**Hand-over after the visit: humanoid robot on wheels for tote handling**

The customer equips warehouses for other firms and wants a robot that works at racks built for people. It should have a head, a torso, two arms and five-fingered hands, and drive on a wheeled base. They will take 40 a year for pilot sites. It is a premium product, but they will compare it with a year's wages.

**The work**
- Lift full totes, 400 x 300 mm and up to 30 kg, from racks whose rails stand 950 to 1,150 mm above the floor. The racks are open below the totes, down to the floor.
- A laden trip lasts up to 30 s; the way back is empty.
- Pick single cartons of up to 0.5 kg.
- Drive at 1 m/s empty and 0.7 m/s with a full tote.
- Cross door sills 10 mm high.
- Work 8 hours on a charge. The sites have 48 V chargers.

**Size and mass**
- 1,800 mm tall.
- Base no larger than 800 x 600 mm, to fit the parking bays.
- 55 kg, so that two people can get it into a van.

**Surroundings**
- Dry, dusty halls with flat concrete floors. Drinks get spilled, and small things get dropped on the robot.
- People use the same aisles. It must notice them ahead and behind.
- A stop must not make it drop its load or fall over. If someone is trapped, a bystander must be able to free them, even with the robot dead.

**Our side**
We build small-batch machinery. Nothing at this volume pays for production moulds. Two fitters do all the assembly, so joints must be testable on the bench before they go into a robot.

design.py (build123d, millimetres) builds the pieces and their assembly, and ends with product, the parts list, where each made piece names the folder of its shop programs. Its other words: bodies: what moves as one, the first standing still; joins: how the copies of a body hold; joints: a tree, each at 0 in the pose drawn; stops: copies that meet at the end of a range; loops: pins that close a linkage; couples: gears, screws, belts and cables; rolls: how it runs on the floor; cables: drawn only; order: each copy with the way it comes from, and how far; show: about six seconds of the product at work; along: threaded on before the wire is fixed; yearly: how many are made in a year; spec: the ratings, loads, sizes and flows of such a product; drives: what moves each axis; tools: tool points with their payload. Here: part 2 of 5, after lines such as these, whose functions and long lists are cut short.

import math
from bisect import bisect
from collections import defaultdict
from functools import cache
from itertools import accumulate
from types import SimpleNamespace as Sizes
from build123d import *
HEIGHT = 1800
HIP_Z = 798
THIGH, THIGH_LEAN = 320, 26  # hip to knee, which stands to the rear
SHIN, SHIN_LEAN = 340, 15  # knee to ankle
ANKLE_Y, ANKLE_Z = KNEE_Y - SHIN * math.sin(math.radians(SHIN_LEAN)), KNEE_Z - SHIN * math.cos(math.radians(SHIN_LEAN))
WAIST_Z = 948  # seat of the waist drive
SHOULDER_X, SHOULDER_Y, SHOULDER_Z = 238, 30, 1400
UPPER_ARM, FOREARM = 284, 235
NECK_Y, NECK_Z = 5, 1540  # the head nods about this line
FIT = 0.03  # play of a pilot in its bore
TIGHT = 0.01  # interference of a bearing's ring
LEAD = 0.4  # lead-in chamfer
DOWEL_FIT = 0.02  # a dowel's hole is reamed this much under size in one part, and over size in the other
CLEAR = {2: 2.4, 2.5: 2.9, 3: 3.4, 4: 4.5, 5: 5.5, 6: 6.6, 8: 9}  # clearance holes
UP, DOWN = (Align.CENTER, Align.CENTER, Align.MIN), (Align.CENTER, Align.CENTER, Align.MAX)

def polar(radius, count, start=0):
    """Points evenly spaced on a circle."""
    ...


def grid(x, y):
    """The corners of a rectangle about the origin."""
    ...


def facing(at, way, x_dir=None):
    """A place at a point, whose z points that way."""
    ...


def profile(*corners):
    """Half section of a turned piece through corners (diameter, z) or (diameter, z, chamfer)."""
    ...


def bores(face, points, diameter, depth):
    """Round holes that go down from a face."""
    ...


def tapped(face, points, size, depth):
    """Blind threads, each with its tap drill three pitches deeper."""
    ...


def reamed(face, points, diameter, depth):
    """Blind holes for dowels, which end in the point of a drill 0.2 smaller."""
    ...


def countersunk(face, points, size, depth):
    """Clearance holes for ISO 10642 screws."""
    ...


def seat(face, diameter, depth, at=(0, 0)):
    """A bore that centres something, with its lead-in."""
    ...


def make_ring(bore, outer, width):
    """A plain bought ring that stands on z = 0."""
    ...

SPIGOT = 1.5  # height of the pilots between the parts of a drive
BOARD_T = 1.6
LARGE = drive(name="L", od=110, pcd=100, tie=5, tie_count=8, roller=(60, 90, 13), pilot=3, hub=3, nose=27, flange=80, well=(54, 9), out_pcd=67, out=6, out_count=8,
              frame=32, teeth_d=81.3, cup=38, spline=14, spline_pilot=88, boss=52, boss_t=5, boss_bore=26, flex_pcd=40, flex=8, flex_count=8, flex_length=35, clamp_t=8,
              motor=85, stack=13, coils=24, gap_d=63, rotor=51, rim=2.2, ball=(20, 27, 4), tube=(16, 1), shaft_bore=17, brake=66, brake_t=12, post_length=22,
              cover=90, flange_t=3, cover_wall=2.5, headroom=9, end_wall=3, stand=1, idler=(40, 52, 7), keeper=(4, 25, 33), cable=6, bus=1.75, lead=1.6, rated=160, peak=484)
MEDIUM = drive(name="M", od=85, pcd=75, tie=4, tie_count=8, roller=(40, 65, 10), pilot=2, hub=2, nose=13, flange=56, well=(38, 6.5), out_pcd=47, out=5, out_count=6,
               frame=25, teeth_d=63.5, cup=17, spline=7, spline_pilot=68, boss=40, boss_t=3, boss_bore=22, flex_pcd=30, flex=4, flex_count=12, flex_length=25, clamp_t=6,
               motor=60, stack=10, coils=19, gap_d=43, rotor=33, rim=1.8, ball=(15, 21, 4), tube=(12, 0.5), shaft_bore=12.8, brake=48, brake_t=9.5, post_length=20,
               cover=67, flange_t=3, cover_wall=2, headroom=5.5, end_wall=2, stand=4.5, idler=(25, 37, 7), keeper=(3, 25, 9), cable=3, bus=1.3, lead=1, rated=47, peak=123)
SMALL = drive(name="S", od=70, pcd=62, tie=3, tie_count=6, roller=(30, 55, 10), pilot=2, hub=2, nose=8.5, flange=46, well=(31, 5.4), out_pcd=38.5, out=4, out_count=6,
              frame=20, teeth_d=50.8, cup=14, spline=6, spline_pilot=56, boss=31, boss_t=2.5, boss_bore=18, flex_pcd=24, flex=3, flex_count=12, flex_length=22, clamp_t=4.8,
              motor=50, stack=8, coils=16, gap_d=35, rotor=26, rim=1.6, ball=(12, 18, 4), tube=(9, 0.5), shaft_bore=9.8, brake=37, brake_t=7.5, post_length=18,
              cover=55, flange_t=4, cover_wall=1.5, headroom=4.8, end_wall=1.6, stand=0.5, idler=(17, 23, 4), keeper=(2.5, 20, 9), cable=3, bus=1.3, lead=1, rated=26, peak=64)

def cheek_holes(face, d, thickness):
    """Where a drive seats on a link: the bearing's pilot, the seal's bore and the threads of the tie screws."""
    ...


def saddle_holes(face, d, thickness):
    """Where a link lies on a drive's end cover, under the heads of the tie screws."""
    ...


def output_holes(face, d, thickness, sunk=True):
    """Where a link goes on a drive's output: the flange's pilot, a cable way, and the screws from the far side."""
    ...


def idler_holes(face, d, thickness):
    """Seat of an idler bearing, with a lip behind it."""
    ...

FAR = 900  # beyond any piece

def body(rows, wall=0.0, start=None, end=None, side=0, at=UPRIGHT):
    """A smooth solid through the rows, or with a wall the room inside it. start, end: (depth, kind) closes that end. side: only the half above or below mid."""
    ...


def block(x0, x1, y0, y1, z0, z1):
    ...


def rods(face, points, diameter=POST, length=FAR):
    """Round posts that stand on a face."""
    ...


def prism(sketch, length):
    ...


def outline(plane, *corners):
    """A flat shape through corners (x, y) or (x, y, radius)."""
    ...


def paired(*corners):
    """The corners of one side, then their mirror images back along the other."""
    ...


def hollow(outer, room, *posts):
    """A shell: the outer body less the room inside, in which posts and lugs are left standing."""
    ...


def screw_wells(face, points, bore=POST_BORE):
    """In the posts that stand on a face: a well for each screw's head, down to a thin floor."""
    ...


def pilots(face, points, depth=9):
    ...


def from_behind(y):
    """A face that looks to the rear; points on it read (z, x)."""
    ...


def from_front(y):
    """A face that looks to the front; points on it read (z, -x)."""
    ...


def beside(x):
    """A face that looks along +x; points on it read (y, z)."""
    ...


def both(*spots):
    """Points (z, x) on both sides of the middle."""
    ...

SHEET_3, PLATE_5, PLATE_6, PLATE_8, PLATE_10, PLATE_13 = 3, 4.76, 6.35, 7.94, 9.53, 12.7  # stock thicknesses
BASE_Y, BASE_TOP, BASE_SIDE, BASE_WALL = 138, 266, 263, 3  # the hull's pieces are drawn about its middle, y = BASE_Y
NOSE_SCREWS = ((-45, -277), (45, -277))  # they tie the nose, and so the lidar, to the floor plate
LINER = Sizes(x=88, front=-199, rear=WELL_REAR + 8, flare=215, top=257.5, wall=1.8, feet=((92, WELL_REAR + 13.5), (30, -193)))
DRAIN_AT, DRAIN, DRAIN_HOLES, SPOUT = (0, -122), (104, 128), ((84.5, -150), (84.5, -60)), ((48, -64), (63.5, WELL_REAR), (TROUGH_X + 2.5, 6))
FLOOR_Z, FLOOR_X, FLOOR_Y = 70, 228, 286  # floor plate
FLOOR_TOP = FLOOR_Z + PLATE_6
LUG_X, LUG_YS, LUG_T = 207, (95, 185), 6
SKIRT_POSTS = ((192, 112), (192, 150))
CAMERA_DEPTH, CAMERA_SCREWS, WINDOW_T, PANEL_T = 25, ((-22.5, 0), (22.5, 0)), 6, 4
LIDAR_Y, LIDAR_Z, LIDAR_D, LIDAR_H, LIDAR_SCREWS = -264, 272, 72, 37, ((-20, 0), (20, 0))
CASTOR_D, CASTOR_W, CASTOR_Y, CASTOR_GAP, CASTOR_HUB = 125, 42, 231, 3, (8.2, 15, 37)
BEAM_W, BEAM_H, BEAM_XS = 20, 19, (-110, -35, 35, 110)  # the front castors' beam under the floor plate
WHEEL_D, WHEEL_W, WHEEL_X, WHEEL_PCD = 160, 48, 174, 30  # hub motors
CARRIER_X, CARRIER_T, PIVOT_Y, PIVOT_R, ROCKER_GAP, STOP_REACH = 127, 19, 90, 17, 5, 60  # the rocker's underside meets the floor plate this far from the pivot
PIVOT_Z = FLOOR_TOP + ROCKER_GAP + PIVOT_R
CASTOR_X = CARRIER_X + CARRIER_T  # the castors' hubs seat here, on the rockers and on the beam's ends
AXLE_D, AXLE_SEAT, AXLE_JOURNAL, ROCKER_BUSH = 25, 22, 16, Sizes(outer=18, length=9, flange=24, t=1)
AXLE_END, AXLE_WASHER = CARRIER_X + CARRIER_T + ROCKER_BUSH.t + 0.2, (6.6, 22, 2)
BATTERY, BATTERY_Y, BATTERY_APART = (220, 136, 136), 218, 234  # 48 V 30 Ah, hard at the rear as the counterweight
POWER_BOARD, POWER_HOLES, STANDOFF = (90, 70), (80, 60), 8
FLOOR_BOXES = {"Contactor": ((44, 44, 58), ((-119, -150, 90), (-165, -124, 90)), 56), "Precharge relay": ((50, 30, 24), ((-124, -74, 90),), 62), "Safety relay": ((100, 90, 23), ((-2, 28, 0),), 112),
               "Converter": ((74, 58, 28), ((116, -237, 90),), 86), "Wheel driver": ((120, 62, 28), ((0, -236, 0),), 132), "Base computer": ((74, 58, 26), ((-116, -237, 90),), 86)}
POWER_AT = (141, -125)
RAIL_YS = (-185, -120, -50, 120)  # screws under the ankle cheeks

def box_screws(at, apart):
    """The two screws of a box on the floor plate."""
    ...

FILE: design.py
def make_floor_plate():
    """Notched at each side for the drive wheel, the rocker and both castors; the edges between these notches stop the rocker."""
    top, through, mirrored = Pos(Z=PLATE_6), PLATE_6, lambda points: [(s * x, y) for x, y in points for s in (-1, 1)]
    inner, outer, wheel_x, wheel_y = CARRIER_X - 3, CASTOR_X + 3, WHEEL_X - WHEEL_W / 2 - 5, WHEEL_D / 2 + 5
    castor_x, castor_y, lug_y = CASTOR_X + CASTOR_GAP + CASTOR_W + 5, CASTOR_Y - CASTOR_D / 2 - 6, LUG_YS[-1] + 11
    nose, heel = PIVOT_Y - STOP_REACH, PIVOT_Y + STOP_REACH
    with BuildPart() as plate:
        with BuildSketch():
            add(outline(Plane.XY, *paired((CASTOR_X, -FLOOR_Y, 4), (CASTOR_X, -castor_y, 6), (castor_x, -castor_y, 6), (castor_x, -lug_y, 3), (FLOOR_X, -lug_y, 3),
                                          (FLOOR_X, -wheel_y, 3), (wheel_x, -wheel_y, 6), (wheel_x, -nose, 4), (inner - 20, -nose, 6), (inner - 20, nose, 6), (wheel_x + 4, nose, 2), (wheel_x + 4, wheel_y, 3),
                                          (FLOOR_X, wheel_y, 3), (FLOOR_X, lug_y, 3), (castor_x, lug_y, 3), (castor_x, castor_y, 6), (outer, castor_y, 4), (outer, heel, 2), (inner, heel, 2), (inner, FLOOR_Y, 4))))
            for at, size in ((DRAIN_AT, DRAIN), (FLOOR_BOXES["Safety relay"][1][0][:2], (90, 110)), ((0, BATTERY_Y - 6), (170, 100))):
                with Locations(at):
                    RectangleRounded(*size, 12, mode=Mode.SUBTRACT)
        extrude(amount=PLATE_6)
        bores(top, [(x, -CASTOR_Y) for x in BEAM_XS] + [(s * BATTERY_APART / 2, BATTERY_Y) for s in (-1, 1)], 6, through)
        bores(top, [(x + PLATE_10 / 2, y) for x in (DRIVE_PLATE_X, IDLER_PLATE_X) for y in RAIL_YS] + mirrored(DRAIN_HOLES), CLEAR[6], through)
        bores(top, [p for y in LUG_YS for p in grid(2 * LUG_X, 2 * y)] + mirrored(LINER.feet) + [p for _, spots, apart in FLOOR_BOXES.values() for at in spots for p in box_screws(at, apart)], 4, through)
        bores(top, [p for x, y in SKIRT_POSTS for p in grid(2 * x, 2 * y)] + list(NOSE_SCREWS), CLEAR[3], through)
        bores(top, [(POWER_AT[0] + x, POWER_AT[1] + y) for x, y in grid(*POWER_HOLES)], 3, through)
    return plate.part


def make_wheel_carrier(side):
    """The rocker; drawn about the wheel's axle, with z toward the wheel. Its heel points to +x on the left, and to -x on the right."""
    castor, pivot, boss, top = (CASTOR_D - WHEEL_D) / 2, PIVOT_Z - WHEEL_D / 2, 15, Pos(Z=CARRIER_T)
    under = pivot - PIVOT_R
    corners = ((-22, -22, 12), (22, -22, 12), (22, under, 5), (CASTOR_Y - boss, under, 8), (CASTOR_Y - boss, castor - boss, 14), (CASTOR_Y + boss, castor - boss, 14), (CASTOR_Y + boss, under + 14, 20),
               (PIVOT_Y, pivot + PIVOT_R, 40), (-22, 22, 12))
    with BuildPart() as carrier:
        extrude(outline(Plane.XY, *[(side * x, *rest) for x, *rest in corners]), CARRIER_T)
        seat(top, 16 + FIT, CARRIER_T)
        bores(top, polar(WHEEL_PCD / 2, 4, 45), CLEAR[5], CARRIER_T)
        seat(top, ROCKER_BUSH.outer - TIGHT, CARRIER_T, (side * PIVOT_Y, pivot))
        bores(top, [(side * CASTOR_Y, castor)], 8, CARRIER_T)
    return carrier.part


def make_castor_beam():
    """Lies under the floor plate, and carries a front castor on each end."""
    with BuildPart() as beam:
        Box(2 * CASTOR_X, BEAM_W, BEAM_H, align=DOWN)
        bores(Pos(), [(x, 0) for x in BEAM_XS], CLEAR[6], BEAM_H)
        for side in (-1, 1):
            tapped(facing((side * CASTOR_X, 0, CASTOR_D / 2 - FLOOR_Z), (side, 0, 0)), [(0, 0)], 8, 21)
    return beam.part


def make_rocker_axle():
    """Lies in both ankle cheeks, so that the leg's weight goes straight to the rockers; z is the robot's x."""
    neck, journal, seat_d = CARRIER_X - ROCKER_BUSH.t, AXLE_JOURNAL - FIT, AXLE_SEAT - FIT
    end = lambda s, cheek: [(0, s * AXLE_END), (journal, s * AXLE_END, LEAD), (journal, s * neck), (seat_d, s * neck, LEAD), (seat_d, cheek), (AXLE_D, cheek, LEAD)]
    with BuildPart() as axle:
        revolve(profile(*end(-1, IDLER_PLATE_X + PLATE_10 + 0.2), *end(1, DRIVE_PLATE_X)[::-1]), Axis.Z)
        for face in (Pos(Z=AXLE_END), Pos(Z=-AXLE_END) * UNDERSIDE):
            tapped(face, [(0, 0)], 6, 16)
    return axle.part


def make_rocker_bush():
    """Its flange seats on z = 0."""
    b = ROCKER_BUSH
    with BuildPart() as bush:
        revolve(profile((AXLE_JOURNAL + FIT, b.t - b.length), (b.outer, b.t - b.length, 0.5), (b.outer, 0), (b.flange, 0), (b.flange, b.t), (AXLE_JOURNAL + FIT, b.t, 0.3)), Axis.Z)
    return bush.part


def make_hub_stator():
    """Axle flange and stator of the hub motor; z = 0 lies on the carrier."""
    with BuildPart() as stator:
        revolve(profile((8, -8), (16, -8, LEAD), (16, 0), (40, 0), (40, 10), (20, 10), (20, 14), (108, 14), (108, 40), (8, 40)), Axis.Z)
        bores(Rot(X=180), polar(WHEEL_PCD / 2, 4, 45), 5, 9)
    return stator.part


def make_hub_wheel():
    z0 = WHEEL_X - WHEEL_W / 2 - CARRIER_X - CARRIER_T
    with BuildPart() as wheel:
        revolve(profile((20.2, 10.5), (60, 10.5), (124, z0 + 3), (126, z0), (WHEEL_D, z0, 6), (WHEEL_D, z0 + WHEEL_W, 6), (126, z0 + WHEEL_W), (124, z0 + WHEEL_W - 3), (0, z0 + WHEEL_W - 3),
                        (0, 40.5), (109, 40.5), (109, 13.5), (20.2, 13.5)), Axis.Z)
    return wheel.part


def make_castor_hub():
    """The sleeve and inner rings of the wheel's two ball bearings; one screw clamps it, on z = 0."""
    bore, outer, length = CASTOR_HUB
    with BuildPart() as hub:
        revolve(profile((bore, 0), (outer, 0), (outer, 8), (outer + 7, 8), (outer + 7, length - 4), (outer, length - 4), (outer, length), (bore, length)), Axis.Z)
    return hub.part


def make_castor_wheel():
    """Two staggered rows of nine rollers, which are drawn as one with the wheel"""
    (_, hub, length), z0, z1, roller = CASTOR_HUB, CASTOR_GAP, CASTOR_GAP + CASTOR_W, 19
    inner = CASTOR_D - 2 * roller
    with BuildPart() as wheel:
        revolve(profile((hub + 0.2, z0), (38, z0), (42, z0 + 12), (inner + 8, z0 + 12), (inner + 8, z1 - 12), (42, z1 - 12), (38, z1), (hub + 3, z1), (hub + 3, length - 3.9),
                        (hub + 7.2, length - 3.9), (hub + 7.2, 7.9), (hub + 0.2, 7.9)), Axis.Z)
        for low, turn in ((z0, 0), (z1 - roller, 20)):
            revolve(profile((inner, low, 5), (CASTOR_D, low, 5), (CASTOR_D, low + roller, 5), (inner, low + roller, 5)), Axis.Z)
            with Locations((0, 0, low)):
                with PolarLocations(CASTOR_D / 2, 9, turn):
                    Box(roller + 5, 9, roller, align=UP, mode=Mode.SUBTRACT)
    return wheel.part


def make_unit_box(size, apart, hole):
    """A bought box with a mounting ear at each end."""
    with BuildPart() as box:
        with BuildSketch():
            RectangleRounded(*size[:2], 4)
        extrude(amount=size[2])
        with BuildSketch():
            RectangleRounded(apart + 12, min(size[1] - 10, 100), 3)
        extrude(amount=2)
        bores(Pos(Z=2), [(-apart / 2, 0), (apart / 2, 0)], CLEAR[hole], 2)
    return box.part


def make_power_board():
    with BuildPart() as board:
        with BuildSketch():
            RectangleRounded(*POWER_BOARD, 3)
            with GridLocations(*POWER_HOLES, 2, 2):
                Circle(1.6, mode=Mode.SUBTRACT)
        extrude(amount=BOARD_T)
    return board.part


def make_spacer():
    return make_ring(3.2, 6, STANDOFF)


def make_depth_camera():
    """90 x 25 x 25, two M3 at 45 in its back, which lies on z = 0."""
    with BuildPart() as camera:
        with BuildSketch():
            SlotOverall(90, 25)
        extrude(amount=25)
        bores(Pos(Z=25), [(-30, 0), (-8, 0), (18, 0), (32, 0)], 9, 0.6)
        bores(Rot(X=180), CAMERA_SCREWS, 3, 7)
    return camera.part


def make_camera_window(length, height):
    """Dark glass in a camera's slot."""
    with BuildPart() as window:
        with BuildSketch():
            SlotOverall(length - 0.2, height - 0.2)
        extrude(amount=WINDOW_T)
    return window.part


def make_lidar():
    with BuildPart() as lidar:
        revolve(profile((0, 0), (LIDAR_D + 10, 0), (LIDAR_D + 10, 8, 2), (LIDAR_D - 6, 10), (LIDAR_D - 6, LIDAR_H - 6), (LIDAR_D, LIDAR_H - 5), (LIDAR_D, LIDAR_H, 1), (0, LIDAR_H)), Axis.Z)
        bores(Rot(X=180), LIDAR_SCREWS, 3, 8)
    return lidar.part


GUARD_T, GUARD_BEND, GUARD_BACK, GUARD_H, GUARD_X = 1.52, 2, 46, 43, 62
GUARD_SLIT, GUARD_SLIT_AT = (38, 9), (37, 22)  # through these the lidar looks back along both flanks


def guard_plan(front, half):
    """Foot or roof of the lidar's guard, from the bend forward."""
    return paired((GUARD_X, GUARD_BACK - GUARD_T - GUARD_BEND), (GUARD_X, GUARD_BACK - 22), (half, -front, 8))


GUARD_FOOT, GUARD_ROOF = guard_plan(6, 44), guard_plan(38, 42)


def make_lidar_guard():
    """One bent sheet: a foot under the lidar, a back and a roof."""
    with BuildPart() as guard:
        for inset, mode in ((0, Mode.ADD), (GUARD_T, Mode.SUBTRACT)):
            r, front = GUARD_BEND + GUARD_T - inset, GUARD_BACK - GUARD_T - GUARD_BEND - 1
            extrude(outline(Plane.YZ, (front, inset), (GUARD_BACK - inset, inset, r), (GUARD_BACK - inset, GUARD_H - inset, r), (front, GUARD_H - inset)), GUARD_X, both=True, mode=mode)
        extrude(outline(Plane.XY, *GUARD_FOOT), GUARD_T)
        extrude(outline(Plane.XY.offset(GUARD_H - GUARD_T), *GUARD_ROOF), GUARD_T)
        bores(Pos(Z=GUARD_T), LIDAR_SCREWS, CLEAR[3], GUARD_T)
        bores(Pos(Z=GUARD_T), [(0, 20)], 8, GUARD_T)
        with BuildSketch(Plane.XZ.offset(-GUARD_BACK)):
            with Locations(*[(s * GUARD_SLIT_AT[0], GUARD_SLIT_AT[1]) for s in (-1, 1)]):
                RectangleRounded(*GUARD_SLIT, 2)
        extrude(amount=GUARD_T, mode=Mode.SUBTRACT)
    return guard.part


def make_panel_unit(head, height, thread, depth):
    """A sensor, switch or socket that goes through a round hole; z = 0 is the panel's face."""
    with BuildPart() as unit:
        revolve(profile((0, height), (head, height, 0.25 * height), (head, 0), (thread, 0), (thread, -depth, 0.5), (0, -depth)), Axis.Z)
    return unit.part


def make_stop_button():
    with BuildPart() as button:
        revolve(profile((0, 30), (26, 29), (40, 24, 1), (40, 17), (24, 15), (24, 8), (30, 7), (30, 0), (22, 0), (22, -34, 0.5), (0, -34)), Axis.Z)
    return button.part


def make_panel_nut(thread):
    with BuildPart() as nut:
        with BuildSketch():
            RegularPolygon(thread / 2 + 2.5, 6, major_radius=False)
            Circle(thread / 2, mode=Mode.SUBTRACT)
        extrude(amount=-4)
    return nut.part


# ---------------------------------------------------------------- Leg
# Plates are drawn flat, X to the rear and Y up the link, with their thickness along the robot's +x. The drives put out on the left.
LEG_SEAT = 41.5  # x of the three drives' seats
SADDLE_X = LEG_SEAT + LARGE.z_flange - PLATE_8
DRIVE_PLATE_X = LEG_SEAT + LARGE.nose - SPIGOT
IDLER_PLATE_X = LEG_SEAT + LARGE.z_idler - PLATE_10
UNDERSIDE = Rot(X=180)
SHIN_HALF, SHIN_HEAD, SHIN_WALL, SHIN_EDGE = 54, 76, 3, 13
SHIN_POSTS, SHIN_SLIT = ((0, 110), (0, 225)), 35  # the two covers meet along the left slit
DUCT_SCREWS, DUCT_Y, DUCT_DEPTH = ((52, 100), (52, 235)), 62, 15
THIGH_RIM, BOSS_R, BOSS_X, THIGH_WALL = 63.5, 72, 107, 2.6
THIGH_BAR = ((88, 57, 98), (130, 55, 96), (THIGH - 130, 55, 96), (THIGH - 88, 57, 98))  # along the thigh, half width, x of the outer face
CAP_D, CAP_T, CAP_SCREWS = 86, 2.5, ((-35, 0), (35, 0))
THIGH_FIELD = (15, 60, 1)  # sunk in the outer face: its distance from the edge and from the axes, and its depth
# The cross bar is a tube that makes the two thigh plates twist as one. It lies close under the hip's drum, which hides its upper half
CROSS_BAR_AT, CROSS_BAR_D, CROSS_BAR_BORE, CROSS_DOWEL = (10, THIGH - 99), 44, 25, (5, 16)
CROSS_SCREWS, CROSS_DOWELS = polar((CROSS_BAR_D + CROSS_BAR_BORE) / 4, 4, 45), polar((CROSS_BAR_D + CROSS_BAR_BORE) / 4, 2, 90)
THIGH_WINDOWS = (84, 124, 164)
HIP_R, HIP_HALF, HIP_WALL = 75, 57.5, 2.6
HIP_COLUMN = ((57, 30), (57, 70), (63, 87), (72, 106), (79, 121), (80, 127), (74, 132))  # radius, height above the hip
HIP_TOP = WAIST_Z - MEDIUM.nose + SPIGOT - HIP_Z  # upper face of the hip's top plate
HIP_TOP_DOWELS, HIP_DOWEL = (-28, 28), (6, 16)  # they carry the hip's torque: 4.3 kN each at its peak
HIP_TOP_SCREWS, HIP_TIES, HIP_MOUNTS = (-15, 0, 15), both((-65.5, 25)) + both((100, 28)), both((HIP_TOP - 9.5, 15))
WAIST_RING, RING_T = (141, 146, 21), 4.5


def make_ankle_cheek(driven):
    """Stands on the floor plate, and runs along it as a stiffening rail that holds the rockers' axle."""
    low, y0, y1 = FLOOR_TOP - ANKLE_Z, BASE_Y + RAIL_YS[0] - ANKLE_Y, BASE_Y + RAIL_YS[-1] - ANKLE_Y
    with BuildPart() as cheek:
        extrude(outline(Plane.XY, (y0 - 10, low), (y1 + 10, low), (y1 + 10, low + 42, 12), (70, low + 42, 26), (44, 48, 42), (-44, 48, 42), (y0 - 10, low + 26, 10)), PLATE_10)
        extrude(outline(Plane.XY, (-62, low + 28, 6), (40, low + 28, 6), (36, low + 56, 6), (-44, low + 56, 6)), PLATE_10, mode=Mode.SUBTRACT)
        extrude(outline(Plane.XY, (58, low + 12, 6), (147, low + 12, 6), (147, low + 30, 6), (58, low + 30, 6)), PLATE_10, mode=Mode.SUBTRACT)
        axle = Pos(BASE_Y + PIVOT_Y - ANKLE_Y, PIVOT_Z - ANKLE_Z)
        if driven:
            output_holes(UNDERSIDE, LARGE, PLATE_10, sunk=False)
        else:
            idler_holes(Pos(Z=PLATE_10), LARGE, PLATE_10)
        seat(axle * (UNDERSIDE if driven else Pos(Z=PLATE_10)), AXLE_SEAT, PLATE_10)
        tapped(facing((0, low, PLATE_10 / 2), (0, -1, 0)), [(BASE_Y + y - ANKLE_Y, 0) for y in RAIL_YS], 6, 15)
    return cheek.part


def drive_seats(driven, *heights):
    for height in heights:
        if driven:
            cheek_holes(Pos(Y=height) * UNDERSIDE, LARGE, PLATE_8)
        else:
            saddle_holes(Pos(0, height, PLATE_8), LARGE, PLATE_8)


def make_shin_plate(driven):
    """Ankle and knee drives are the spacers between the two plates."""
    with BuildPart() as plate:
        with BuildSketch():
            with Locations((0, 0), (0, SHIN)):
                Circle(59)
            with Locations((0, SHIN / 2)):
                Rectangle(76, SHIN)
            fillet(plate_corners(), 30)
            with Locations((0, (SHIN_POSTS[0][1] + SHIN_POSTS[1][1]) / 2)):
                SlotOverall(92, 46, rotation=90, mode=Mode.SUBTRACT)
            with Locations((0, 82), (0, SHIN - 84)):
                Circle(17, mode=Mode.SUBTRACT)
        extrude(amount=PLATE_8)
        drive_seats(driven, 0, SHIN)
        bores(Pos(Z=PLATE_8), SHIN_POSTS, 4, PLATE_8)
    return plate.part


def plate_corners():
    """Where the straight sides of the open sketch run into its round ends."""
    return [v for v in vertices() if abs(v.Y) > 1 and abs(v.Y - SHIN) > 1 and abs(v.Y - THIGH) > 1]


def shin_block(wall):
    """The shin's outer body, or with a wall its room."""
    with BuildPart() as shin:
        with BuildSketch(Plane.YZ):
            with BuildLine():
                r, low = SHIN_HEAD - wall, 30 - wall
                head = ThreePointArc((-r, SHIN), (0, SHIN + r), (r, SHIN))
                Spline(head @ 0, (wall - 67, 225), (wall - 74, low), tangents=((0, -1), (-0.08, -1)))
                Spline(head @ 1, (60 - wall, 215), (72 - wall, low), tangents=((0, -1), (0.1, -1)))
                Line((wall - 74, low), (72 - wall, low))
            make_face()
        extrude(amount=SHIN_HALF - wall, both=True)
        fillet([e for e in shin.edges() if abs(e.center().X) > 40 and e.center().Z > low + 1], SHIN_EDGE - wall)
    return shin.part


def make_shin_cover(side):
    """Dark slits run down its front and side."""
    plate_face = LEG_SEAT + PLATE_8 if side > 0 else -SADDLE_X
    with BuildPart() as cover:  # drawn as the left one
        hollow(shin_block(0), shin_block(SHIN_WALL), *rods(beside(plate_face), SHIN_POSTS, 14), *(rods(beside(SHIN_HALF - 11), DUCT_SCREWS, 8) if side < 0 else ()))
        add(block(-FAR, side * SHIN_SLIT + 0.1, -FAR, FAR, 0, FAR), mode=Mode.SUBTRACT)
        add(rods(beside(30), [(0, 0), (0, SHIN)], 116), mode=Mode.SUBTRACT)
        add([block(x - 2, x + 2, -FAR, -40, 45, 222) for x in (-SHIN_SLIT, SHIN_SLIT)], mode=Mode.SUBTRACT)
        with BuildSketch(Plane.YZ.offset(40)):
            SlotArc(Edge.make_three_point_arc((14, 205), (-20, 150), (-36, 75)), 4)
            SlotArc(Edge.make_three_point_arc((38, 215), (24, 150), (22, 75)), 4)
        extrude(amount=20, mode=Mode.SUBTRACT)
        countersunk(beside(SHIN_HALF), SHIN_POSTS, 4, 8)
        if side < 0:
            pilots(beside(SHIN_HALF), DUCT_SCREWS, 12)
            mirror(about=Plane.YZ, mode=Mode.REPLACE)
    return cover.part


def make_cable_duct():
    """The dark member on the shin's right side; it is open toward the shin."""
    x0, x1 = -SHIN_HALF - DUCT_DEPTH, -SHIN_HALF
    with BuildPart() as duct:
        add(block(x0, x1, DUCT_Y - 15, DUCT_Y + 13, 72, SHIN - 72))
        fillet(duct.edges().filter_by(Axis.Z).group_by(Axis.X)[0], 4)
        add(block(x0 + 2.5, x1, DUCT_Y - 4.5, DUCT_Y + 10.5, 0, FAR), mode=Mode.SUBTRACT)
        screw_wells(facing((x1, 0, 0), (-1, 0, 0)), [(y, -z) for y, z in DUCT_SCREWS])
    return duct.part


def make_joint_ring(arc):
    """Dark ring in the gap of the knee, open where the cable leaves; at the hip each cover carries half a ring."""
    with BuildPart() as ring:
        revolve(profile((118, 0), (138, 0, 1), (138, RING_T, 1), (118, RING_T)), Axis.Z, arc)
        add(block(0, FAR, -9, 9, 0, 5), mode=Mode.SUBTRACT)
    return ring.part


def make_thigh_plate(driven):
    with BuildPart() as plate:
        with BuildSketch():
            with Locations((0, 0), (0, THIGH)):
                Circle(47)
            with Locations((0, THIGH / 2)):
                Rectangle(68, THIGH)
            fillet(plate_corners(), 30)
            with Locations(*[(0, at) for at in THIGH_WINDOWS]):
                RectangleRounded(42, 32, 12, mode=Mode.SUBTRACT)
            with Locations(CROSS_BAR_AT):
                Circle(CROSS_BAR_BORE / 2 - 1, mode=Mode.SUBTRACT)
        extrude(amount=PLATE_10)
        for height in (0, THIGH):
            if driven:
                output_holes(Pos(Y=height) * UNDERSIDE, LARGE, PLATE_10, sunk=False)
            else:
                idler_holes(Pos(0, height, PLATE_10), LARGE, PLATE_10)
            bores(Pos(0, height, PLATE_10), CAP_SCREWS, 3, PLATE_10)
        bores(Pos(*CROSS_BAR_AT, PLATE_10), CROSS_SCREWS, CLEAR[5], PLATE_10)
        bores(Pos(*CROSS_BAR_AT, PLATE_10), CROSS_DOWELS, CROSS_DOWEL[0] - DOWEL_FIT, PLATE_10)
    return plate.part


def make_cross_bar():
    length = DRIVE_PLATE_X - IDLER_PLATE_X - PLATE_10
    with BuildPart() as bar:
        revolve(profile((CROSS_BAR_BORE, 0), (CROSS_BAR_D, 0, LEAD), (CROSS_BAR_D, length, LEAD), (CROSS_BAR_BORE, length)), Axis.Z)
        for end in (UNDERSIDE, Pos(Z=length)):
            tapped(end, CROSS_SCREWS, 5, 13)
            reamed(end, CROSS_DOWELS, CROSS_DOWEL[0] + DOWEL_FIT, CROSS_DOWEL[1] - PLATE_10 + 1.5)
    return bar.part


def thigh_outline(inset):
    """Both bosses and the waisted bar between them, Y along the thigh."""
    r, c, s, edges = BOSS_R - inset, math.cos(math.radians(32)), math.sin(math.radians(32)), []
    for side in (-1, 1):
        points = [(side * r * c, r * s), *((side * (half - inset), at) for at, half, _ in THIGH_BAR), (side * r * c, THIGH - r * s)]
        edges.append(Edge.make_spline(points, [(-side * s, c), (side * s, c)]))
    return Wire(edges + [Edge.make_three_point_arc((-r * c, r * s), (0, -r), (r * c, r * s)), Edge.make_three_point_arc((-r * c, THIGH - r * s), (0, THIGH + r), (r * c, THIGH - r * s))])


def thigh_block(wall):
    """The outline raised to an outer face that dips between the bosses, with its edge rounded."""
    with BuildPart() as thigh:
        extrude(Face(thigh_outline(wall)).moved(Pos(Z=THIGH_RIM - wall)), 70, dir=(0, 0, 1))
        with BuildSketch(Plane.YZ):
            with BuildLine():
                face = BOSS_X - wall
                dip = Spline((48, face), *((at, x - wall) for at, _, x in THIGH_BAR), (THIGH - 48, face), tangents=((1, 0), (1, 0)))
                Polyline(dip @ 1, (FAR, face), (FAR, FAR), (-FAR, FAR), (-FAR, face), dip @ 0)
            make_face()
        extrude(amount=100, both=True, mode=Mode.SUBTRACT)
        fillet([e for e in thigh.edges() if e.bounding_box().min.Z > THIGH_RIM + 10 and (abs(e.center().X) > 30 or not 0 < e.center().Y < THIGH)], 11 - wall)
    return thigh.part


def make_thigh_cover(driven):
    """Open toward the middle; its screws lie under the dark cap. Two equal halves are bonded end to end."""
    plate_face = Pos(Z=DRIVE_PLATE_X + PLATE_10 if driven else -IDLER_PLATE_X)
    with BuildPart() as cover:
        hollow(thigh_block(0), thigh_block(THIGH_WALL), *rods(plate_face, CAP_SCREWS), *rods(Pos(Z=BOSS_X - CAP_T - 2), [(0, 0)], CAP_D + 5))
        add(block(-FAR, FAR, THIGH / 2, FAR, 0, FAR), mode=Mode.SUBTRACT)
        border, clear, depth = THIGH_FIELD
        field = block(border - THIGH_BAR[1][1], THIGH_BAR[1][1] - border, 0, THIGH, THIGH_RIM + 20, FAR).cut(*rods(Pos(), [(0, 0)], 2 * clear))
        add(field - thigh_block(0).moved(Pos(Z=-depth)), mode=Mode.SUBTRACT)
        bores(Pos(Z=BOSS_X), [(0, 0)], CAP_D + 0.4, CAP_T)
        bores(Pos(Z=BOSS_X), [(0, 0)], 56, 6)
        screw_wells(plate_face, CAP_SCREWS)
    return cover.part


def make_thigh_liner(driven):
    """Closes the inner side of a thigh. Its two ribs are bonded to the plate, so the cover comes off without it."""
    plate_face = DRIVE_PLATE_X if driven else -IDLER_PLATE_X - PLATE_10
    with BuildPart() as liner:
        extrude(Face(thigh_outline(0)).moved(Pos(Z=THIGH_RIM - 2)), 2, dir=(0, 0, 1))
        add([block(x - 2.5, x + 2.5, 0, THIGH, THIGH_RIM, plate_face) for x in (-28, 28)])
        add(block(-FAR, FAR, SHIN_HEAD + 2, CROSS_BAR_AT[1] - CROSS_BAR_D / 2 - 1, 0, FAR), mode=Mode.INTERSECT)
    return liner.part


def make_disc(diameter, thickness):
    with BuildPart() as disc:
        revolve(profile((0, 0), (diameter, 0), (diameter, thickness, 0.8), (0, thickness)), Axis.Z)
    return disc.part


def make_hip_cheek(driven):
    with BuildPart() as cheek:
        with BuildSketch():
            Circle(59)
            add(outline(Plane.XY, *paired((20, 40), (20, 86, 20), (35, 118, 10), (35, HIP_TOP, 2))))
            fillet([v for v in vertices() if abs(abs(v.X) - 20) < 0.01 and v.Y < 60], 8)
        extrude(amount=PLATE_8)
        drive_seats(driven, 0)
        if not driven:
            extrude(outline(Plane.XY, *paired((6, 58, 4), (6, 82, 4))), PLATE_8, mode=Mode.SUBTRACT)  # cable way
        bores(Pos(Z=PLATE_8), [(y, HIP_TOP - PLATE_13 / 2) for y in HIP_TOP_SCREWS], CLEAR[6], PLATE_8)
        bores(Pos(Z=PLATE_8), [(y, HIP_TOP - PLATE_13 / 2) for y in HIP_TOP_DOWELS], HIP_DOWEL[0] - DOWEL_FIT, PLATE_8)
    return cheek.part


def make_hip_top():
    """Between the cheeks; the waist drive's output is screwed to it from below."""
    x0, x1 = SADDLE_X + PLATE_8, LEG_SEAT
    with BuildPart() as plate:
        add(block(x0, x1, -38, 38, -PLATE_13, 0))
        output_holes(Pos(), MEDIUM, PLATE_13, sunk=False)
        for x in (x0, x1):
            edge = facing((x, 0, -PLATE_13 / 2), (math.copysign(1, x), 0, 0))
            tapped(edge, [(y, 0) for y in HIP_TOP_SCREWS], 6, 10)
            reamed(edge, [(y, 0) for y in HIP_TOP_DOWELS], HIP_DOWEL[0] + DOWEL_FIT, HIP_DOWEL[1] - PLATE_8 + 1.5)
        tapped(from_behind(38), [(z - HIP_TOP, x) for z, x in HIP_MOUNTS], 3, 7)
    return plate.part


def hip_block(wall):
    with BuildPart() as hip:
        with Locations(Rot(Y=90) * Rot(Z=45)):
            Cylinder(HIP_R - wall, 2 * (HIP_HALF - wall))
        chamfer(hip.edges().filter_by(GeomType.CIRCLE), 2.5 - 0.6 * wall)
        with BuildSketch(Plane.XZ.rotated((0, 0, 45))):
            with BuildLine():
                side = [(r - wall * 1.1, z) for r, z in HIP_COLUMN]
                flare = Spline(*side[1:5], tangents=((0, 1), (0.5, 1)))
                Polyline(flare @ 1, side[5], (side[6][0], side[6][1] + wall), (0, side[6][1] + wall), (0, side[0][1]), side[0], flare @ 0)
            make_face()
        revolve(axis=Axis.Z)
    return hip.part


def make_hip_cover(side):
    """Front (-1) or rear (1) half of the drum and the column over it."""
    with BuildPart() as cover:
        hollow(hip_block(0), hip_block(HIP_WALL), *rods(from_behind(-FAR / 2), HIP_TIES), *rods(from_behind(38), HIP_MOUNTS))
        add(block(-FAR, FAR, *sorted((0, side * FAR)), -FAR, FAR), mode=Mode.INTERSECT)
        add(rods(beside(HIP_HALF - 4), [(0, 0)], 116) + rods(beside(-HIP_HALF - 1), [(0, 0)], 116, 5), mode=Mode.SUBTRACT)
        add(block(-HIP_HALF - 1, -50, -5, 5, 50, 68), mode=Mode.SUBTRACT)  # the cable's way in
        if side > 0:
            screw_wells(from_behind(0), HIP_TIES)
            screw_wells(from_behind(38), HIP_MOUNTS)
        else:
            pilots(from_behind(0), HIP_TIES)
    return cover.part


def make_waist_ring():
    """Half of the dark ring under the torso."""
    inner, outer, height = WAIST_RING
    with BuildPart() as ring:
        revolve(profile((inner, 0), (outer, 0), (outer, 8), (outer - 2, 9), (outer - 2, 11), (outer, 12), (outer, height, 1), (inner, height)), Axis.Z, 180)
    return ring.part


# ---------------------------------------------------------------- Torso, neck and head, drawn where they stand
TORSO_WALL, TORSO_SPLIT, TORSO_END = 2.6, 30, 182  # the shells meet at this y, and end at this x under the dark shoulder rings
# z, half width, front, back, fullness of back and front, widest line
TORSO = tuple((z, -half, half, -front, back, n, mid) for z, half, front, back, n, mid in (
    (955, 86, 72, 76, (2.8, 2.8), 0), (972, 98, 77, 80, (3, 3), 0), (1040, 104, 77, 82, (3, 3), 2), (1090, 111, 77, 83, (3, 2.8), 4), (1135, 124, 80, 86, (3, 2.5), 6),
    (1172, 143, 83, 90, (3, 2.2), 9), (1215, 162, 86, 95, (3, 2.1), 12), (1262, 176, 89, 100, (3, 2.15), 15), (1312, 190, 92, 104, (3, 2.6), 18), (1360, 200, 94, 107, (3.2, 2.9), 20),
    (1405, 203, 89, 106, (3.2, 2.9), 22), (1437, 194, 77, 97, (3.2, 2.8), 22), (1459, 166, 65, 86, (3, 2.6), 20), (1476, 126, 56, 76, (2.6, 2.3), 14), (1491, 84, 49, 66, (2.2, 2.1), 9),
    (1506, 61, 47, 60, (2, 2), 6), (1524, 53, 46, 57, (2, 2), 5), (1546, 50, 45, 55, (2, 2), 5)))
PANEL = ((64, 1164, 57), (72, 1296), (74, 1400), (78, 1462), (52, 1490))  # edge of the chest panel, from its tongue up
COVER_SEAM, BLADE_X = 1222, 105  # the shells are printed in sections and bonded
CHEST_CAMERA_Z, CHEST_SLOT, BADGE_Z, SPEAKER_Z, FAN_Z, STOP_Z = 1258, (96, 18), 1351, 1424, 1000, 1330
FAN_SCREWS, STOP_Y = grid(32, 32)[::3], 98
BACK_RELEASES, BACK_RELEASE_Y = [*both((1284, 40)), (1284, 0)], 94  # sunk buttons that lift the brakes of one arm each, and in the middle those of leg, waist and neck
SPEAKER_FIELD, PECTORAL = ((46, 1421, 6), (58, 1456, 4)), ((77, 1298), (200, 1366), (200, 1330), (118, 1228), (68, 1110), (77, 1190))  # the field round the speaker's holes; the facet under the breast
GRILLE = (11, 10.6, 4.6, 1023)  # slots, pitch, width, top
MESH = (14, 3, 6, 2.4, 1046)  # the holes in the pocket above it: columns, rows, pitch, diameter, middle
TORSO_TIES = both((1010, 76), (1190, 116), (1320, 148), (1468, 90))
BACK_MOUNTS = both((1060, 30), (1236, 74), (1280, 85), (1420, 45))
SPINE_Y = 50  # inner faces of the two spine plates
WAIST_T, WAIST_SCREWS, WAIST_DOWELS, WAIST_DOWEL = 10, (-26, 0, 26), (-13, 13), (5, 12)
PITCH_SEAT = SHOULDER_X - 71.5
SHOULDER_PLATE_X = PITCH_SEAT + MEDIUM.z_flange - PLATE_10
FLANK = ((47, 972), (SHOULDER_PLATE_X + PLATE_10 + 1.5, 1305))  # the plates' straight edges, over which the side webs close the spine to a box
WEB = Sizes(t=1.52, bend=2, flange=20, off=4, start=6, length=320, screw=13, pitch=72, hole=48)  # off: its outer face from that edge
WEB_SCREWS = [WEB.length / 2 + k * WEB.pitch for k in range(-2, 3)]
SHOULDER_SCREWS = {-1: (1315, 1370, 1420), 1: (1315, 1342, 1451)}  # heights, in the front and the back plate
# Bought actuators, with their rated and peak N m. Of their brackets: the cheek's thickness and half width, the length of its screws, the foot's thickness and its gap from the axis.
BRACKET_HOLES = grid(24, 24)
SERVO = Sizes(name="Wrist actuator", d=50, length=42, back=polar(10, 6), front=polar(10, 6), rated=10, peak=23, cheek=5, half=15, screw=12, foot=4, gap=26.5)
NECK_SERVO = Sizes(name="Neck actuator", d=40, length=42, back=polar(8.5, 6), front=polar(8.5, 6), rated=5, peak=11, cheek=3.5, half=12.5, screw=10, foot=3.5, gap=21)
BIG_SERVO = Sizes(name="Forearm actuator", d=52, length=58, back=grid(30, 30), front=polar(10, 4) + BRACKET_HOLES, rated=11, peak=28)  # it also turns the neck
BRACKET_H, NECK_BRACKET_H = SERVO.gap + SERVO.foot, NECK_SERVO.gap + NECK_SERVO.foot
NECK_DECK_Z, NECK_SCREWS = NECK_Z - NECK_BRACKET_H - BIG_SERVO.length, (-24, 24)
COMPUTER, COMPUTER_Z, COMPUTER_APART, HUB_Z = (110, 110, 62), 1195, 124, 1345
# Sockets on the chest board
CHEST_SOCKETS = {"trunk": (-34, -10), "link": (-39, 12.5), "right arm": (-26, -29), "waist": (-7, -29), "neck": (9.5, -29), "left arm": (26.5, -29),
                 "stop": (39, -1), "computer": (39, 14), "data": (18, 29), "head": (-8, 29), "fan": (-22, 29), "releases": (39, -14)}
HEAD_WALL, HEAD_SPLIT = 2.4, NECK_Y
HEAD = tuple((z, -half, half, -front, back, n, mid) for z, half, front, back, n, mid in (
    (1499, 13, 80, -58, (2, 2), -68), (1508, 28, 87, -36, (2, 2), -58), (1523, 45, 93, -6, (2, 2), -44), (1545, 63, 99, 32, (2.1, 2.1), -28), (1570, 78, 104, 58, (2.2, 2.2), -16),
    (1600, 88, 108, 78, (2.2, 2.3), -8), (1640, 93, 111, 90, (2.2, 2.4), -5), (1668, 94, 112, 93, (2.2, 2.4), -5), (HEIGHT, 94, 112, 93, (2.2, 2.4), -5)))
CROWN = (120, "dome")
VISOR = ((0, 1503), (27, 1516), (51, 1551), (67, 1600), (73, 1670), (70, 1734))  # its edge from the chin up; then over the horns to the notch
VISOR_TOP = ((58, 1745), (46, 1739), (35, 1722), (22, 1712))
EYE_X, EYE_Z, EYE = 37, 1637, (34, 23)
EAR_Z, EAR_X, EAR_D, EAR_T = 1649, 96, 94, 2
HEAD_TIES, HEAD_MOUNTS = both((1583, 73), (1765, 35)), both((1625, 15))
CARRIER = Sizes(t=3.04, bend=3.2, z=NECK_Z + NECK_BRACKET_H, front=-68, back=42, base=(-14, 24), half=24, face=(50, 1700), tab=1637)  # the head's sheet frame
EYE_BOARD, EYE_HOLES, EYE_PLUG_X, HEAD_CAMERA_Z = (104, 30), ((-14, 0), (14, 0)), 34, 1684

@cache
def torso_shell():
    """The whole torso, hollow, with its screw posts and the openings for waist and shoulders."""
    sockets = lambda d, depth: [r for s in (-1, 1) for r in rods(facing((s * TORSO_END, SHOULDER_Y, SHOULDER_Z), (-s, 0, 0), (0, -1, -1)), [(0, 0)], d, depth)]
    within = lambda wall: body(TORSO, wall) & block(wall - TORSO_END, TORSO_END - wall, -FAR, FAR, TORSO[0][0] + wall if wall else 0, HEIGHT)
    posts = rods(from_behind(-FAR / 2), TORSO_TIES, 11) + rods(from_behind(SPINE_Y + PLATE_5), BACK_MOUNTS, 11) + rods(from_behind(STOP_Y - PANEL_T), [(STOP_Z, 0)], 48)
    posts += rods(from_behind(BACK_RELEASE_Y - PANEL_T), BACK_RELEASES, 30)
    with BuildPart() as shell:
        hollow(within(0).fuse(*sockets(116, 10)), within(TORSO_WALL), *sockets(115, 9.5), *posts)
        add(rods(Pos(Z=900), [(0, 0)], 138, TORSO[0][0] + TORSO_WALL - 900), mode=Mode.SUBTRACT)
        add(sockets(104, 6), mode=Mode.SUBTRACT)
        add(sockets(90, 11), mode=Mode.SUBTRACT)
    return shell.part


def panel_prism(inset):
    """The chest panel's outline, drawn through the front shell."""
    return prism(outline(Plane.XZ.offset(-TORSO_SPLIT - 1), *paired(*[(x - inset, z + inset * (k == 0), *r) for k, (x, z, *r) in enumerate(PANEL)])), 200)


def make_chest_panel():
    """With the round badge, the camera's slot and the speaker's holes; a rebate runs round its edge."""
    with BuildPart() as panel:
        add(torso_shell())
        add(panel_prism(0), mode=Mode.INTERSECT)
        add(block(-FAR, FAR, -FAR, -20, 0, PANEL[-2][1]) - panel_prism(1.2) - body(TORSO, 1.4), mode=Mode.SUBTRACT)
        sunk = [prism(outline(Plane.XZ.offset(40), *paired(*SPEAKER_FIELD)), 70), *rods(from_front(-40), [(BADGE_Z, 0)], 57, 70)]
        add([field - body(TORSO, 1.2) for field in sunk], mode=Mode.SUBTRACT)
        with Locations(from_front(-92) * Pos(BADGE_Z, 0)):
            Cone(26, 24, 4, align=UP)
        with BuildSketch(Plane.XZ.offset(40)):
            with Locations((0, CHEST_CAMERA_Z)):
                SlotOverall(*CHEST_SLOT)
            for row, count in enumerate((12, 11, 10)):
                with Locations((0, SPEAKER_Z + 23 - 8.5 * row)):
                    with GridLocations(8, 0, count, 1):
                        Circle(1.8)
        extrude(amount=70, mode=Mode.SUBTRACT)
    return panel.part


def flank_facet(side):
    """The sunk facet that runs from under the breast down to the belly."""
    return prism(outline(Plane.XZ.offset(15), *[(side * x, z) for x, z in PECTORAL]), 100) - body(TORSO, 0.8)


def make_chest_side(side):
    """Breast, shoulder and half of the throat; the panel's seam runs on over the shoulder."""
    x, z = PANEL[-2]
    with BuildPart() as chest:
        add(torso_shell())
        add(block(*sorted((0, side * FAR)), -FAR, TORSO_SPLIT, COVER_SEAM, HEIGHT) - panel_prism(0), mode=Mode.INTERSECT)
        add(block(*sorted((side * (x - 0.6), side * (x + 0.6))), -FAR, FAR, z - 2, HEIGHT) - body(TORSO, 0.8), mode=Mode.SUBTRACT)
        add(flank_facet(side), mode=Mode.SUBTRACT)
        pilots(from_behind(TORSO_SPLIT), TORSO_TIES)
    return chest.part


def make_belly():
    (count, pitch, width, top), (columns, rows, apart, hole, mesh_z) = GRILLE, MESH
    with BuildPart() as belly:
        add(torso_shell())
        add(block(-FAR, FAR, -FAR, TORSO_SPLIT, 0, COVER_SEAM) - panel_prism(0), mode=Mode.INTERSECT)
        add((block(-62, 62, -FAR, -40, top - 58, top + 47) & body(TORSO, 1.8)) - body(TORSO, 5.5))  # depth of the grille's bars
        add(prism(outline(Plane.XZ.offset(40), *paired((61, 966, 16), (59, 1030), (46, 1066, 6))), 60) - body(TORSO, 1.2), mode=Mode.SUBTRACT)  # sunk field round the grille
        add(prism(outline(Plane.XZ.offset(40), *paired((54, top + 4, 2), (43, top + 40, 5))), 60) - body(TORSO, 3.5), mode=Mode.SUBTRACT)  # and the deeper pocket above it
        add([flank_facet(side) for side in (-1, 1)], mode=Mode.SUBTRACT)
        with BuildSketch(Plane.XZ.offset(60)):
            with Locations((0, mesh_z)):
                with GridLocations(apart, apart, columns, rows):
                    Circle(hole / 2)
        extrude(amount=30, mode=Mode.SUBTRACT)
        for k in range(count):
            x = (k - (count - 1) / 2) * pitch
            add(block(x - width / 2, x + width / 2, -FAR, -60, top - 51 + round(12 * (x / 53) ** 2), top), mode=Mode.SUBTRACT)
        pilots(from_behind(TORSO_SPLIT), TORSO_TIES)
    return belly.part


@cache
def back_shell():
    with BuildPart() as back:
        add(torso_shell())
        add(block(-FAR, FAR, TORSO_SPLIT, FAR, 0, HEIGHT), mode=Mode.INTERSECT)
        screw_wells(from_behind(TORSO_SPLIT), TORSO_TIES, 7)
        screw_wells(from_behind(SPINE_Y + PLATE_5), BACK_MOUNTS, 7)
        add(rods(from_behind(STOP_Y), [(STOP_Z, 0)], 42) + rods(from_behind(STOP_Y - 8), [(STOP_Z, 0)], 22.3), mode=Mode.SUBTRACT)
        add(rods(from_behind(BACK_RELEASE_Y), BACK_RELEASES, 24) + rods(from_behind(BACK_RELEASE_Y - 8), BACK_RELEASES, 16.3), mode=Mode.SUBTRACT)
        add([block(-40, 40, 70, FAR, z, z + 4) for z in range(1140, 1210, 12)], mode=Mode.SUBTRACT)  # air leaves here
    return back.part


def make_back(x0, x1, z0, z1):
    """One printed section of the back."""
    with BuildPart() as back:
        add(back_shell())
        add(block(x0, x1, 0, FAR, z0, z1), mode=Mode.INTERSECT)
    return back.part


def make_shoulder_ring():
    """Half of the dark ring; each half comes off with its shell."""
    with BuildPart() as ring:
        revolve(profile((104, 0), (120, 0), (118, 5, 2), (104, 5)), Axis.Z, 180)
    return ring.part


def make_waist_plate():
    with BuildPart() as plate:
        extrude(outline(Plane.XY, *paired((34, -SPINE_Y), (45, -30, 10), (45, 30, 10), (34, SPINE_Y))), -WAIST_T)
        cheek_holes(Pos(), MEDIUM, WAIST_T)
        for face in (from_behind(SPINE_Y), from_front(-SPINE_Y)):
            tapped(face, [(-WAIST_T / 2, x) for x in WAIST_SCREWS], 5, 9)
            reamed(face, [(-WAIST_T / 2, x) for x in WAIST_DOWELS], WAIST_DOWEL[0] + DOWEL_FIT, WAIST_DOWEL[1] - PLATE_5 + 1.5)
    return plate.part


def web_at(side):
    """A side web's place: X runs up the plates' edge, and z = 0 is its outer face."""
    (x0, z0), (x1, z1) = FLANK
    up = Vector(side * (x1 - x0), 0, z1 - z0).normalized()
    return Plane((side * x0, 0, z0), x_dir=up, z_dir=(-side * up.Z, 0, side * up.X)).location * Pos(WEB.start, 0, -WEB.off)


def make_side_web():
    """A bent channel whose flanges lie on the front and the back plate."""
    w, half = WEB, SPINE_Y + PLATE_5 + WEB.t
    with BuildPart() as web:
        for inset, mode in ((0, Mode.ADD), (w.t, Mode.SUBTRACT)):
            extrude(outline(Plane.YZ, *paired((half - inset, inset, w.bend + w.t - inset), (half - inset, w.flange))), w.length, mode=mode)
        bores(Pos(Z=w.t), [(x + w.pitch / 2, 0) for x in WEB_SCREWS[:-1]], w.hole, w.t)
        bores(from_behind(half), [(w.screw, x) for x in WEB_SCREWS], CLEAR[4], 2 * half)
    return web.part


def make_spine_plate(side):
    """Front (-1) or back (1); X is the robot's x, Y its height."""
    x, low, top = FLANK[1][0], WAIST_Z - WAIST_T, NECK_DECK_Z + 1
    shoulder = ((x, 1440, 4), (50, top, 10)) if side < 0 else ((x, SHOULDER_Z - 48), (74, SHOULDER_Z - 48, 8), (74, SHOULDER_Z + 45, 8), (x, SHOULDER_Z + 45), (x, top - 2, 2), (40, top))
    t, face = PLATE_5, Pos(Z=PLATE_5)
    with BuildPart() as plate:
        extrude(outline(Plane.XY, *paired((33, low, 3), (36, low + 21, 6), (*FLANK[0], 6), (*FLANK[1], 6), *shoulder)), t)
        windows = [paired((32, 1032, 8), (50, 1124, 8)), paired((53, 1140, 8), (71, 1232, 8))] if side < 0 else [paired((22, 975, 8), (22, 1072, 8)), paired((42, 1086, 8), (50, 1128, 8)), paired((50, 1142, 8), (58, 1246, 8)), paired((58, 1268, 8), (58, 1362, 8)), paired((30, 1382, 8), (30, 1432, 8))]
        for window in windows + [[(s * 54, 1285, 8), (s * 84, 1305, 8), (s * 84, 1420, 8), (s * 54, 1420, 8)] for s in (-1, 1) if side < 0]:
            extrude(outline(Plane.XY, *window), t, mode=Mode.SUBTRACT)
        bores(face, [(u, WAIST_Z - WAIST_T / 2) for u in WAIST_SCREWS], CLEAR[5], t)
        bores(face, [(u, WAIST_Z - WAIST_T / 2) for u in WAIST_DOWELS], WAIST_DOWEL[0] - DOWEL_FIT, t)
        bores(face, [(spot.X, spot.Z) for s in (-1, 1) for u in WEB_SCREWS for spot in [(web_at(s) * Pos(u, 0, WEB.screw)).position]], 4, t)
        countersunk(face, [(s * (SHOULDER_PLATE_X + PLATE_10 / 2), z) for s in (-1, 1) for z in SHOULDER_SCREWS[side]] + [(u, NECK_DECK_Z - PLATE_10 / 2) for u in NECK_SCREWS], 4, t)
        if side < 0:
            bores(face, [(0, FAN_Z)], 34, t)
            bores(face, [(u, FAN_Z + v) for u, v in FAN_SCREWS] + [(u, HUB_Z + v) for u, v in grid(*POWER_HOLES)], 3, t)
            bores(face, [(u, CHEST_CAMERA_Z) for u, _ in CAMERA_SCREWS], CLEAR[3], t)
        else:
            bores(face, [(u, z) for z, u in BACK_MOUNTS], 3, t)
            bores(face, [(s * COMPUTER_APART / 2, COMPUTER_Z) for s in (-1, 1)], 4, t)
    return plate.part


def make_shoulder_plate():
    """Between the spine plates; the shoulder's pitch drive hangs on it. Drawn about that axis, X to the rear."""
    front, back, low = -SPINE_Y - SHOULDER_Y, SPINE_Y - SHOULDER_Y, 1305 - SHOULDER_Z
    with BuildPart() as plate:
        extrude(outline(Plane.XY, (front, low), (back, low), (back, -46), (46, -22, 14), (46, 22, 14), (back, 45), (back, 57), (-40, 57, 10), (front, 30)), PLATE_10)
        extrude(outline(Plane.XY, (front + 17, low + 10, 6), (back - 17, low + 10, 6), (back - 17, -52, 6), (-40, -38, 6), (-50, 14, 5), (front + 17, 14, 5)), PLATE_10, mode=Mode.SUBTRACT)
        saddle_holes(Pos(Z=PLATE_10), MEDIUM, PLATE_10)
        seat(UNDERSIDE, MEDIUM.cover + 0.1, 1)
        for side, x in ((-1, front), (1, back)):
            tapped(facing((x, 0, PLATE_10 / 2), (side, 0, 0)), [(z - SHOULDER_Z, 0) for z in SHOULDER_SCREWS[side]], 4, 9)
    return plate.part


def make_neck_deck():
    with BuildPart() as deck:
        add(block(-32, 32, -SPINE_Y, SPINE_Y, -PLATE_10, 0))
        bores(Pos(Y=NECK_Y), BIG_SERVO.back, CLEAR[3], PLATE_10)
        bores(Pos(Y=NECK_Y), [(0, 0)], 20, PLATE_10)
        for face in (from_behind(SPINE_Y), from_front(-SPINE_Y)):
            tapped(face, [(-PLATE_10 / 2, x) for x in NECK_SCREWS], 4, 9)
    return deck.part


def make_servo_case(s):
    """A bought actuator, from its back on z = 0; the driver sits in the back."""
    with BuildPart() as case:
        revolve(profile((7, 0), (s.d, 0, 1), (s.d, s.length - 1, 1), (s.d - 7.6, s.length - 1), (s.d - 7.6, s.length - 9), (7, s.length - 9)), Axis.Z)
        bores(UNDERSIDE, s.back, 3, 8)
    return case.part


def make_servo_output(s):
    with BuildPart() as output:
        revolve(profile((7, s.length - 8.8), (s.d - 8, s.length - 8.8), (s.d - 8, s.length, 0.5), (7, s.length)), Axis.Z)
        bores(Pos(Z=s.length), s.front, 3, 8)
    return output.part


def bracket_foot(s, grow=0):
    x0, x1, neck, half = s.length / 2 + grow, s.length / 2 + s.cheek + grow, s.half + grow, 16.5 + grow
    return about_x((x1, neck), (x0, neck), (15 + grow, half), (-half, half))


def make_servo_bracket(s, threaded):
    """Angle for wrist or neck: the cheek lies on an actuator whose axis is x, the foot passes over it. At the wrist the foot's screws are sunk, clear of the turning case.."""
    x0, x1, top = s.length / 2, s.length / 2 + s.cheek, s.gap + s.foot
    with BuildPart() as bracket:
        extrude(outline(Plane.YZ.offset(x0), *paired((s.half, -s.half, s.half - 0.5), (s.half, top))), s.cheek)
        extrude(outline(Plane.XY.offset(s.gap), *bracket_foot(s)), s.foot)
        countersunk(beside(x1), s.back, 3, s.cheek)
        bores(beside(x1), [(0, 0)], 7, s.cheek)
        if s is SERVO and not threaded:
            countersunk(Pos(Z=s.gap) * UNDERSIDE, BRACKET_HOLES, 3, s.foot)
        else:
            bores(Pos(Z=top), BRACKET_HOLES, 3 if threaded else CLEAR[3], s.foot)
        bores(Pos(Z=top), [(0, 0)], 9, s.foot)
    return bracket.part


def make_fan():
    with BuildPart() as fan:
        with BuildSketch():
            RectangleRounded(40, 40, 3)
            Circle(18.5, mode=Mode.SUBTRACT)
            Circle(10)
            with PolarLocations(14, 7):
                Rectangle(10, 4, rotation=20)
        extrude(amount=10)
        bores(Pos(Z=10), grid(32, 32), CLEAR[3], 10)
    return fan.part


def make_speaker():
    with BuildPart() as speaker:
        revolve(profile((0, 0), (22, 0), (24, 2), (40, 3.5), (40, 5.5), (36, 5.5), (16, 3.5), (0, 4)), Axis.Z)
    return speaker.part


def visor_prism(grow):
    """The visor's outline, drawn forward through the face."""
    edge = [(x + grow * bool(x), z - grow * (k < 3)) for k, (x, z) in enumerate(VISOR)]
    horn = [edge[-1], *((x, z + grow) for x, z in VISOR_TOP)]
    with BuildSketch(Plane.XZ.offset(56)) as sketch:
        with BuildLine():
            Spline(*[(-x, z) for x, z in edge[:0:-1]], *edge)
            for s in (-1, 1):
                Spline(*[(s * x, z) for x, z in horn], tangents=((-0.3 * s, 1), (-s, 0)), tangent_scalars=(1, 1))
            Line((-horn[-1][0], horn[-1][1]), horn[-1])
        make_face()
    return Solid.extrude(sketch.sketch.face(), (0, -120, 0))


def eye_prism(x, grow):
    with BuildSketch(Plane.XZ.offset(-CARRIER.front + STANDOFF + BOARD_T + 4)) as sketch:
        with Locations((x, EYE_Z)):
            RectangleRounded(EYE[0] + 2 * grow, EYE[1] + 2 * grow, 10 + grow)
    return prism(sketch.sketch, 60)


def head_body(wall=0.0):
    return body(HEAD, wall, (0, None), CROWN)


@cache
def head_shell():
    """The whole head, hollow, with ear bosses and screw posts, and open below for the neck as it nods."""
    ears = [Solid.make_cone(EAR_D / 2 + 8, EAR_D / 2 + 2, 24, Plane(facing((s * (EAR_X - 24), HEAD_SPLIT, EAR_Z), (s, 0, 0), (0, 1, 1)))) for s in (-1, 1)]
    posts = rods(from_behind(-FAR / 2), HEAD_TIES) + rods(from_behind(CARRIER.back), HEAD_MOUNTS)
    with BuildPart() as shell:
        hollow(head_body().fuse(*ears), head_body(HEAD_WALL), *posts)
        with Locations(Location((0, NECK_Y, NECK_Z), (0, 0, 45))):
            Sphere(55, mode=Mode.SUBTRACT)
            Cone(84, 54, 60, align=DOWN, mode=Mode.SUBTRACT)
    return shell.part


def make_face_shell():
    with BuildPart() as face:
        add(head_shell())
        add(block(-FAR, FAR, -FAR, HEAD_SPLIT, 0, 2 * HEIGHT), mode=Mode.INTERSECT)
        add(visor_prism(0.1), mode=Mode.SUBTRACT)
        pilots(from_behind(HEAD_SPLIT), HEAD_TIES)
    return face.part


def make_skull():
    with BuildPart() as skull:
        add(head_shell())
        add(block(-FAR, FAR, HEAD_SPLIT, FAR, 0, 2 * HEIGHT), mode=Mode.INTERSECT)
        screw_wells(from_behind(HEAD_SPLIT), HEAD_TIES)
        screw_wells(from_behind(CARRIER.back), HEAD_MOUNTS)
    return skull.part


def make_visor():
    """Formed from smoked sheet, which is black from outside and clear to the camera behind it."""
    with BuildPart() as visor:
        add(head_shell())
        add(visor_prism(0), mode=Mode.INTERSECT)
        add([eye_prism(s * EYE_X, 0.1) for s in (-1, 1)], mode=Mode.SUBTRACT)
    return visor.part


def make_eye(side):
    """Opal light pipe from the eye board to the visor's face."""
    with BuildPart() as eye:
        add(head_body())
        add(eye_prism(side * EYE_X, 0), mode=Mode.INTERSECT)
    return eye.part


def make_head_carrier():
    """One bent sheet: a base on the neck's bracket, a face for eye board and camera, and a tab for the skull. Its slopes clear the collar as the head nods."""
    c, (wide, top), (y0, y1) = CARRIER, CARRIER.face, CARRIER.base
    with BuildPart() as carrier:
        for inset, mode in ((0, Mode.ADD), (c.t, Mode.SUBTRACT)):
            r, mitre = c.bend + c.t - inset, inset * math.tan(math.pi / 8)
            extrude(outline(Plane.YZ, (c.front + inset, c.tab), (c.front + inset, c.z + y0 - c.front + mitre, r), (y0 + mitre, c.z + inset, r),
                            (y1 - mitre, c.z + inset, r), (c.back - inset, c.z + c.back - y1 + mitre, r), (c.back - inset, c.tab)), c.half, both=True, mode=mode)
        extrude(outline(Plane.XZ.offset(-c.front), *paired((c.half, c.tab), (c.half, top - 40), (wide - 6, top - 30), (wide - 6, top, 5))), -c.t)
        bores(Pos(0, NECK_Y, c.z + c.t), BRACKET_HOLES, CLEAR[3], c.t)
        bores(Pos(0, NECK_Y, c.z + c.t), [(0, 0)], 9, c.t)
        bores(from_front(c.front), [(EYE_Z, x) for x, _ in EYE_HOLES], 3, c.t)
        bores(from_front(c.front), [(HEAD_CAMERA_Z, u) for u, _ in CAMERA_SCREWS], CLEAR[3], c.t)
        bores(from_behind(c.back), HEAD_MOUNTS, 3, c.t)
    return carrier.part


def make_eye_board():
    with BuildPart() as board:
        with BuildSketch():
            RectangleRounded(*EYE_BOARD, 4)
            with Locations(*EYE_HOLES):
                Circle(1.6, mode=Mode.SUBTRACT)
        extrude(amount=BOARD_T)
    return board.part


# ---------------------------------------------------------------- Arms; both use the same pieces. Each link is drawn hanging, about its own upper joint, but the upper arm about the elbow.
ARM_WALL = 2
ROLL_SEAT = -35  # y of the roll drive's seat; it puts out to the front
FOOT_X = PITCH_SEAT + MEDIUM.nose - SPIGOT - SHOULDER_X  # where the shoulder bracket lies on the pitch drive
FOOT_T = 8
BALL_R, BALL_HALF, BALL_IN, DOME_R, DOME_X = 56, 44.5, -50, 43, 22
BALL_MOUNTS, BALL_TIES = [(-25, -42), (25, -42)], [(0, 49), (-47.5, -20), (47.5, -20)]  # (z, x)
YOKE_T, YOKE_HALF, YOKE_BASE = 7, 32, (-80, -70)
YOKE_FRONT = ROLL_SEAT - MEDIUM.nose + SPIGOT
YOKE_BACK = ROLL_SEAT - MEDIUM.z_idler
YOKE_COVER = Sizes(half=35.5, inner=45.5, outer=61, low=-83, collar=45, top=-69, end=-92.5)
YOKE_TIES, YOKE_MOUNTS, YOKE_SCREWS = both((-75.5, 38)), both((-45, 18)), both((-75, 24))
TWIST_SEAT = YOKE_BASE[0] + SPIGOT - SMALL.nose
ELBOW_SEAT = 29  # x of the elbow drive's seat
FORK_X, FORK_IDLER_X, FORK_HALF, FORK_T = ELBOW_SEAT + SMALL.nose - SPIGOT, ELBOW_SEAT + SMALL.z_idler, 20, 12
FORK_TOP = UPPER_ARM + TWIST_SEAT + SMALL.z_flange  # the upper arm's pieces are drawn about the elbow
FORK_GAP, BARREL_R, ELBOW_MOST = 35.5, 39.5, 120  # the scoop in the upper arm's front leaves the elbow this much
UPPER_ROWS = tuple((z, -half, half, -front, back, n, 0) for z, half, front, back, n in (
    (-41, 46.5, 41, 41, 4.5), (30, 47, 41, 42, 4), (62, 48, 42, 44, 3.2), (104, 50, 49, 49, 2.5), (146, 48.5, 47, 47, 2.45), (UPPER_ARM + YOKE_COVER.end - 1, 45, 45, 45, 2)))
UPPER_TIES, UPPER_MOUNTS, FORK_SCREWS, UPPER_SEAM = both((100, 27)), both((FORK_TOP - FORK_T / 2, 14)), (-4.5, 4.5), 106
FORK_DOWELS, FORK_DOWEL = (-13, 13), (6, 12)
FORE_FOOT, FORE_BACK, FORE_NECK = (-44, -37), 27, 16
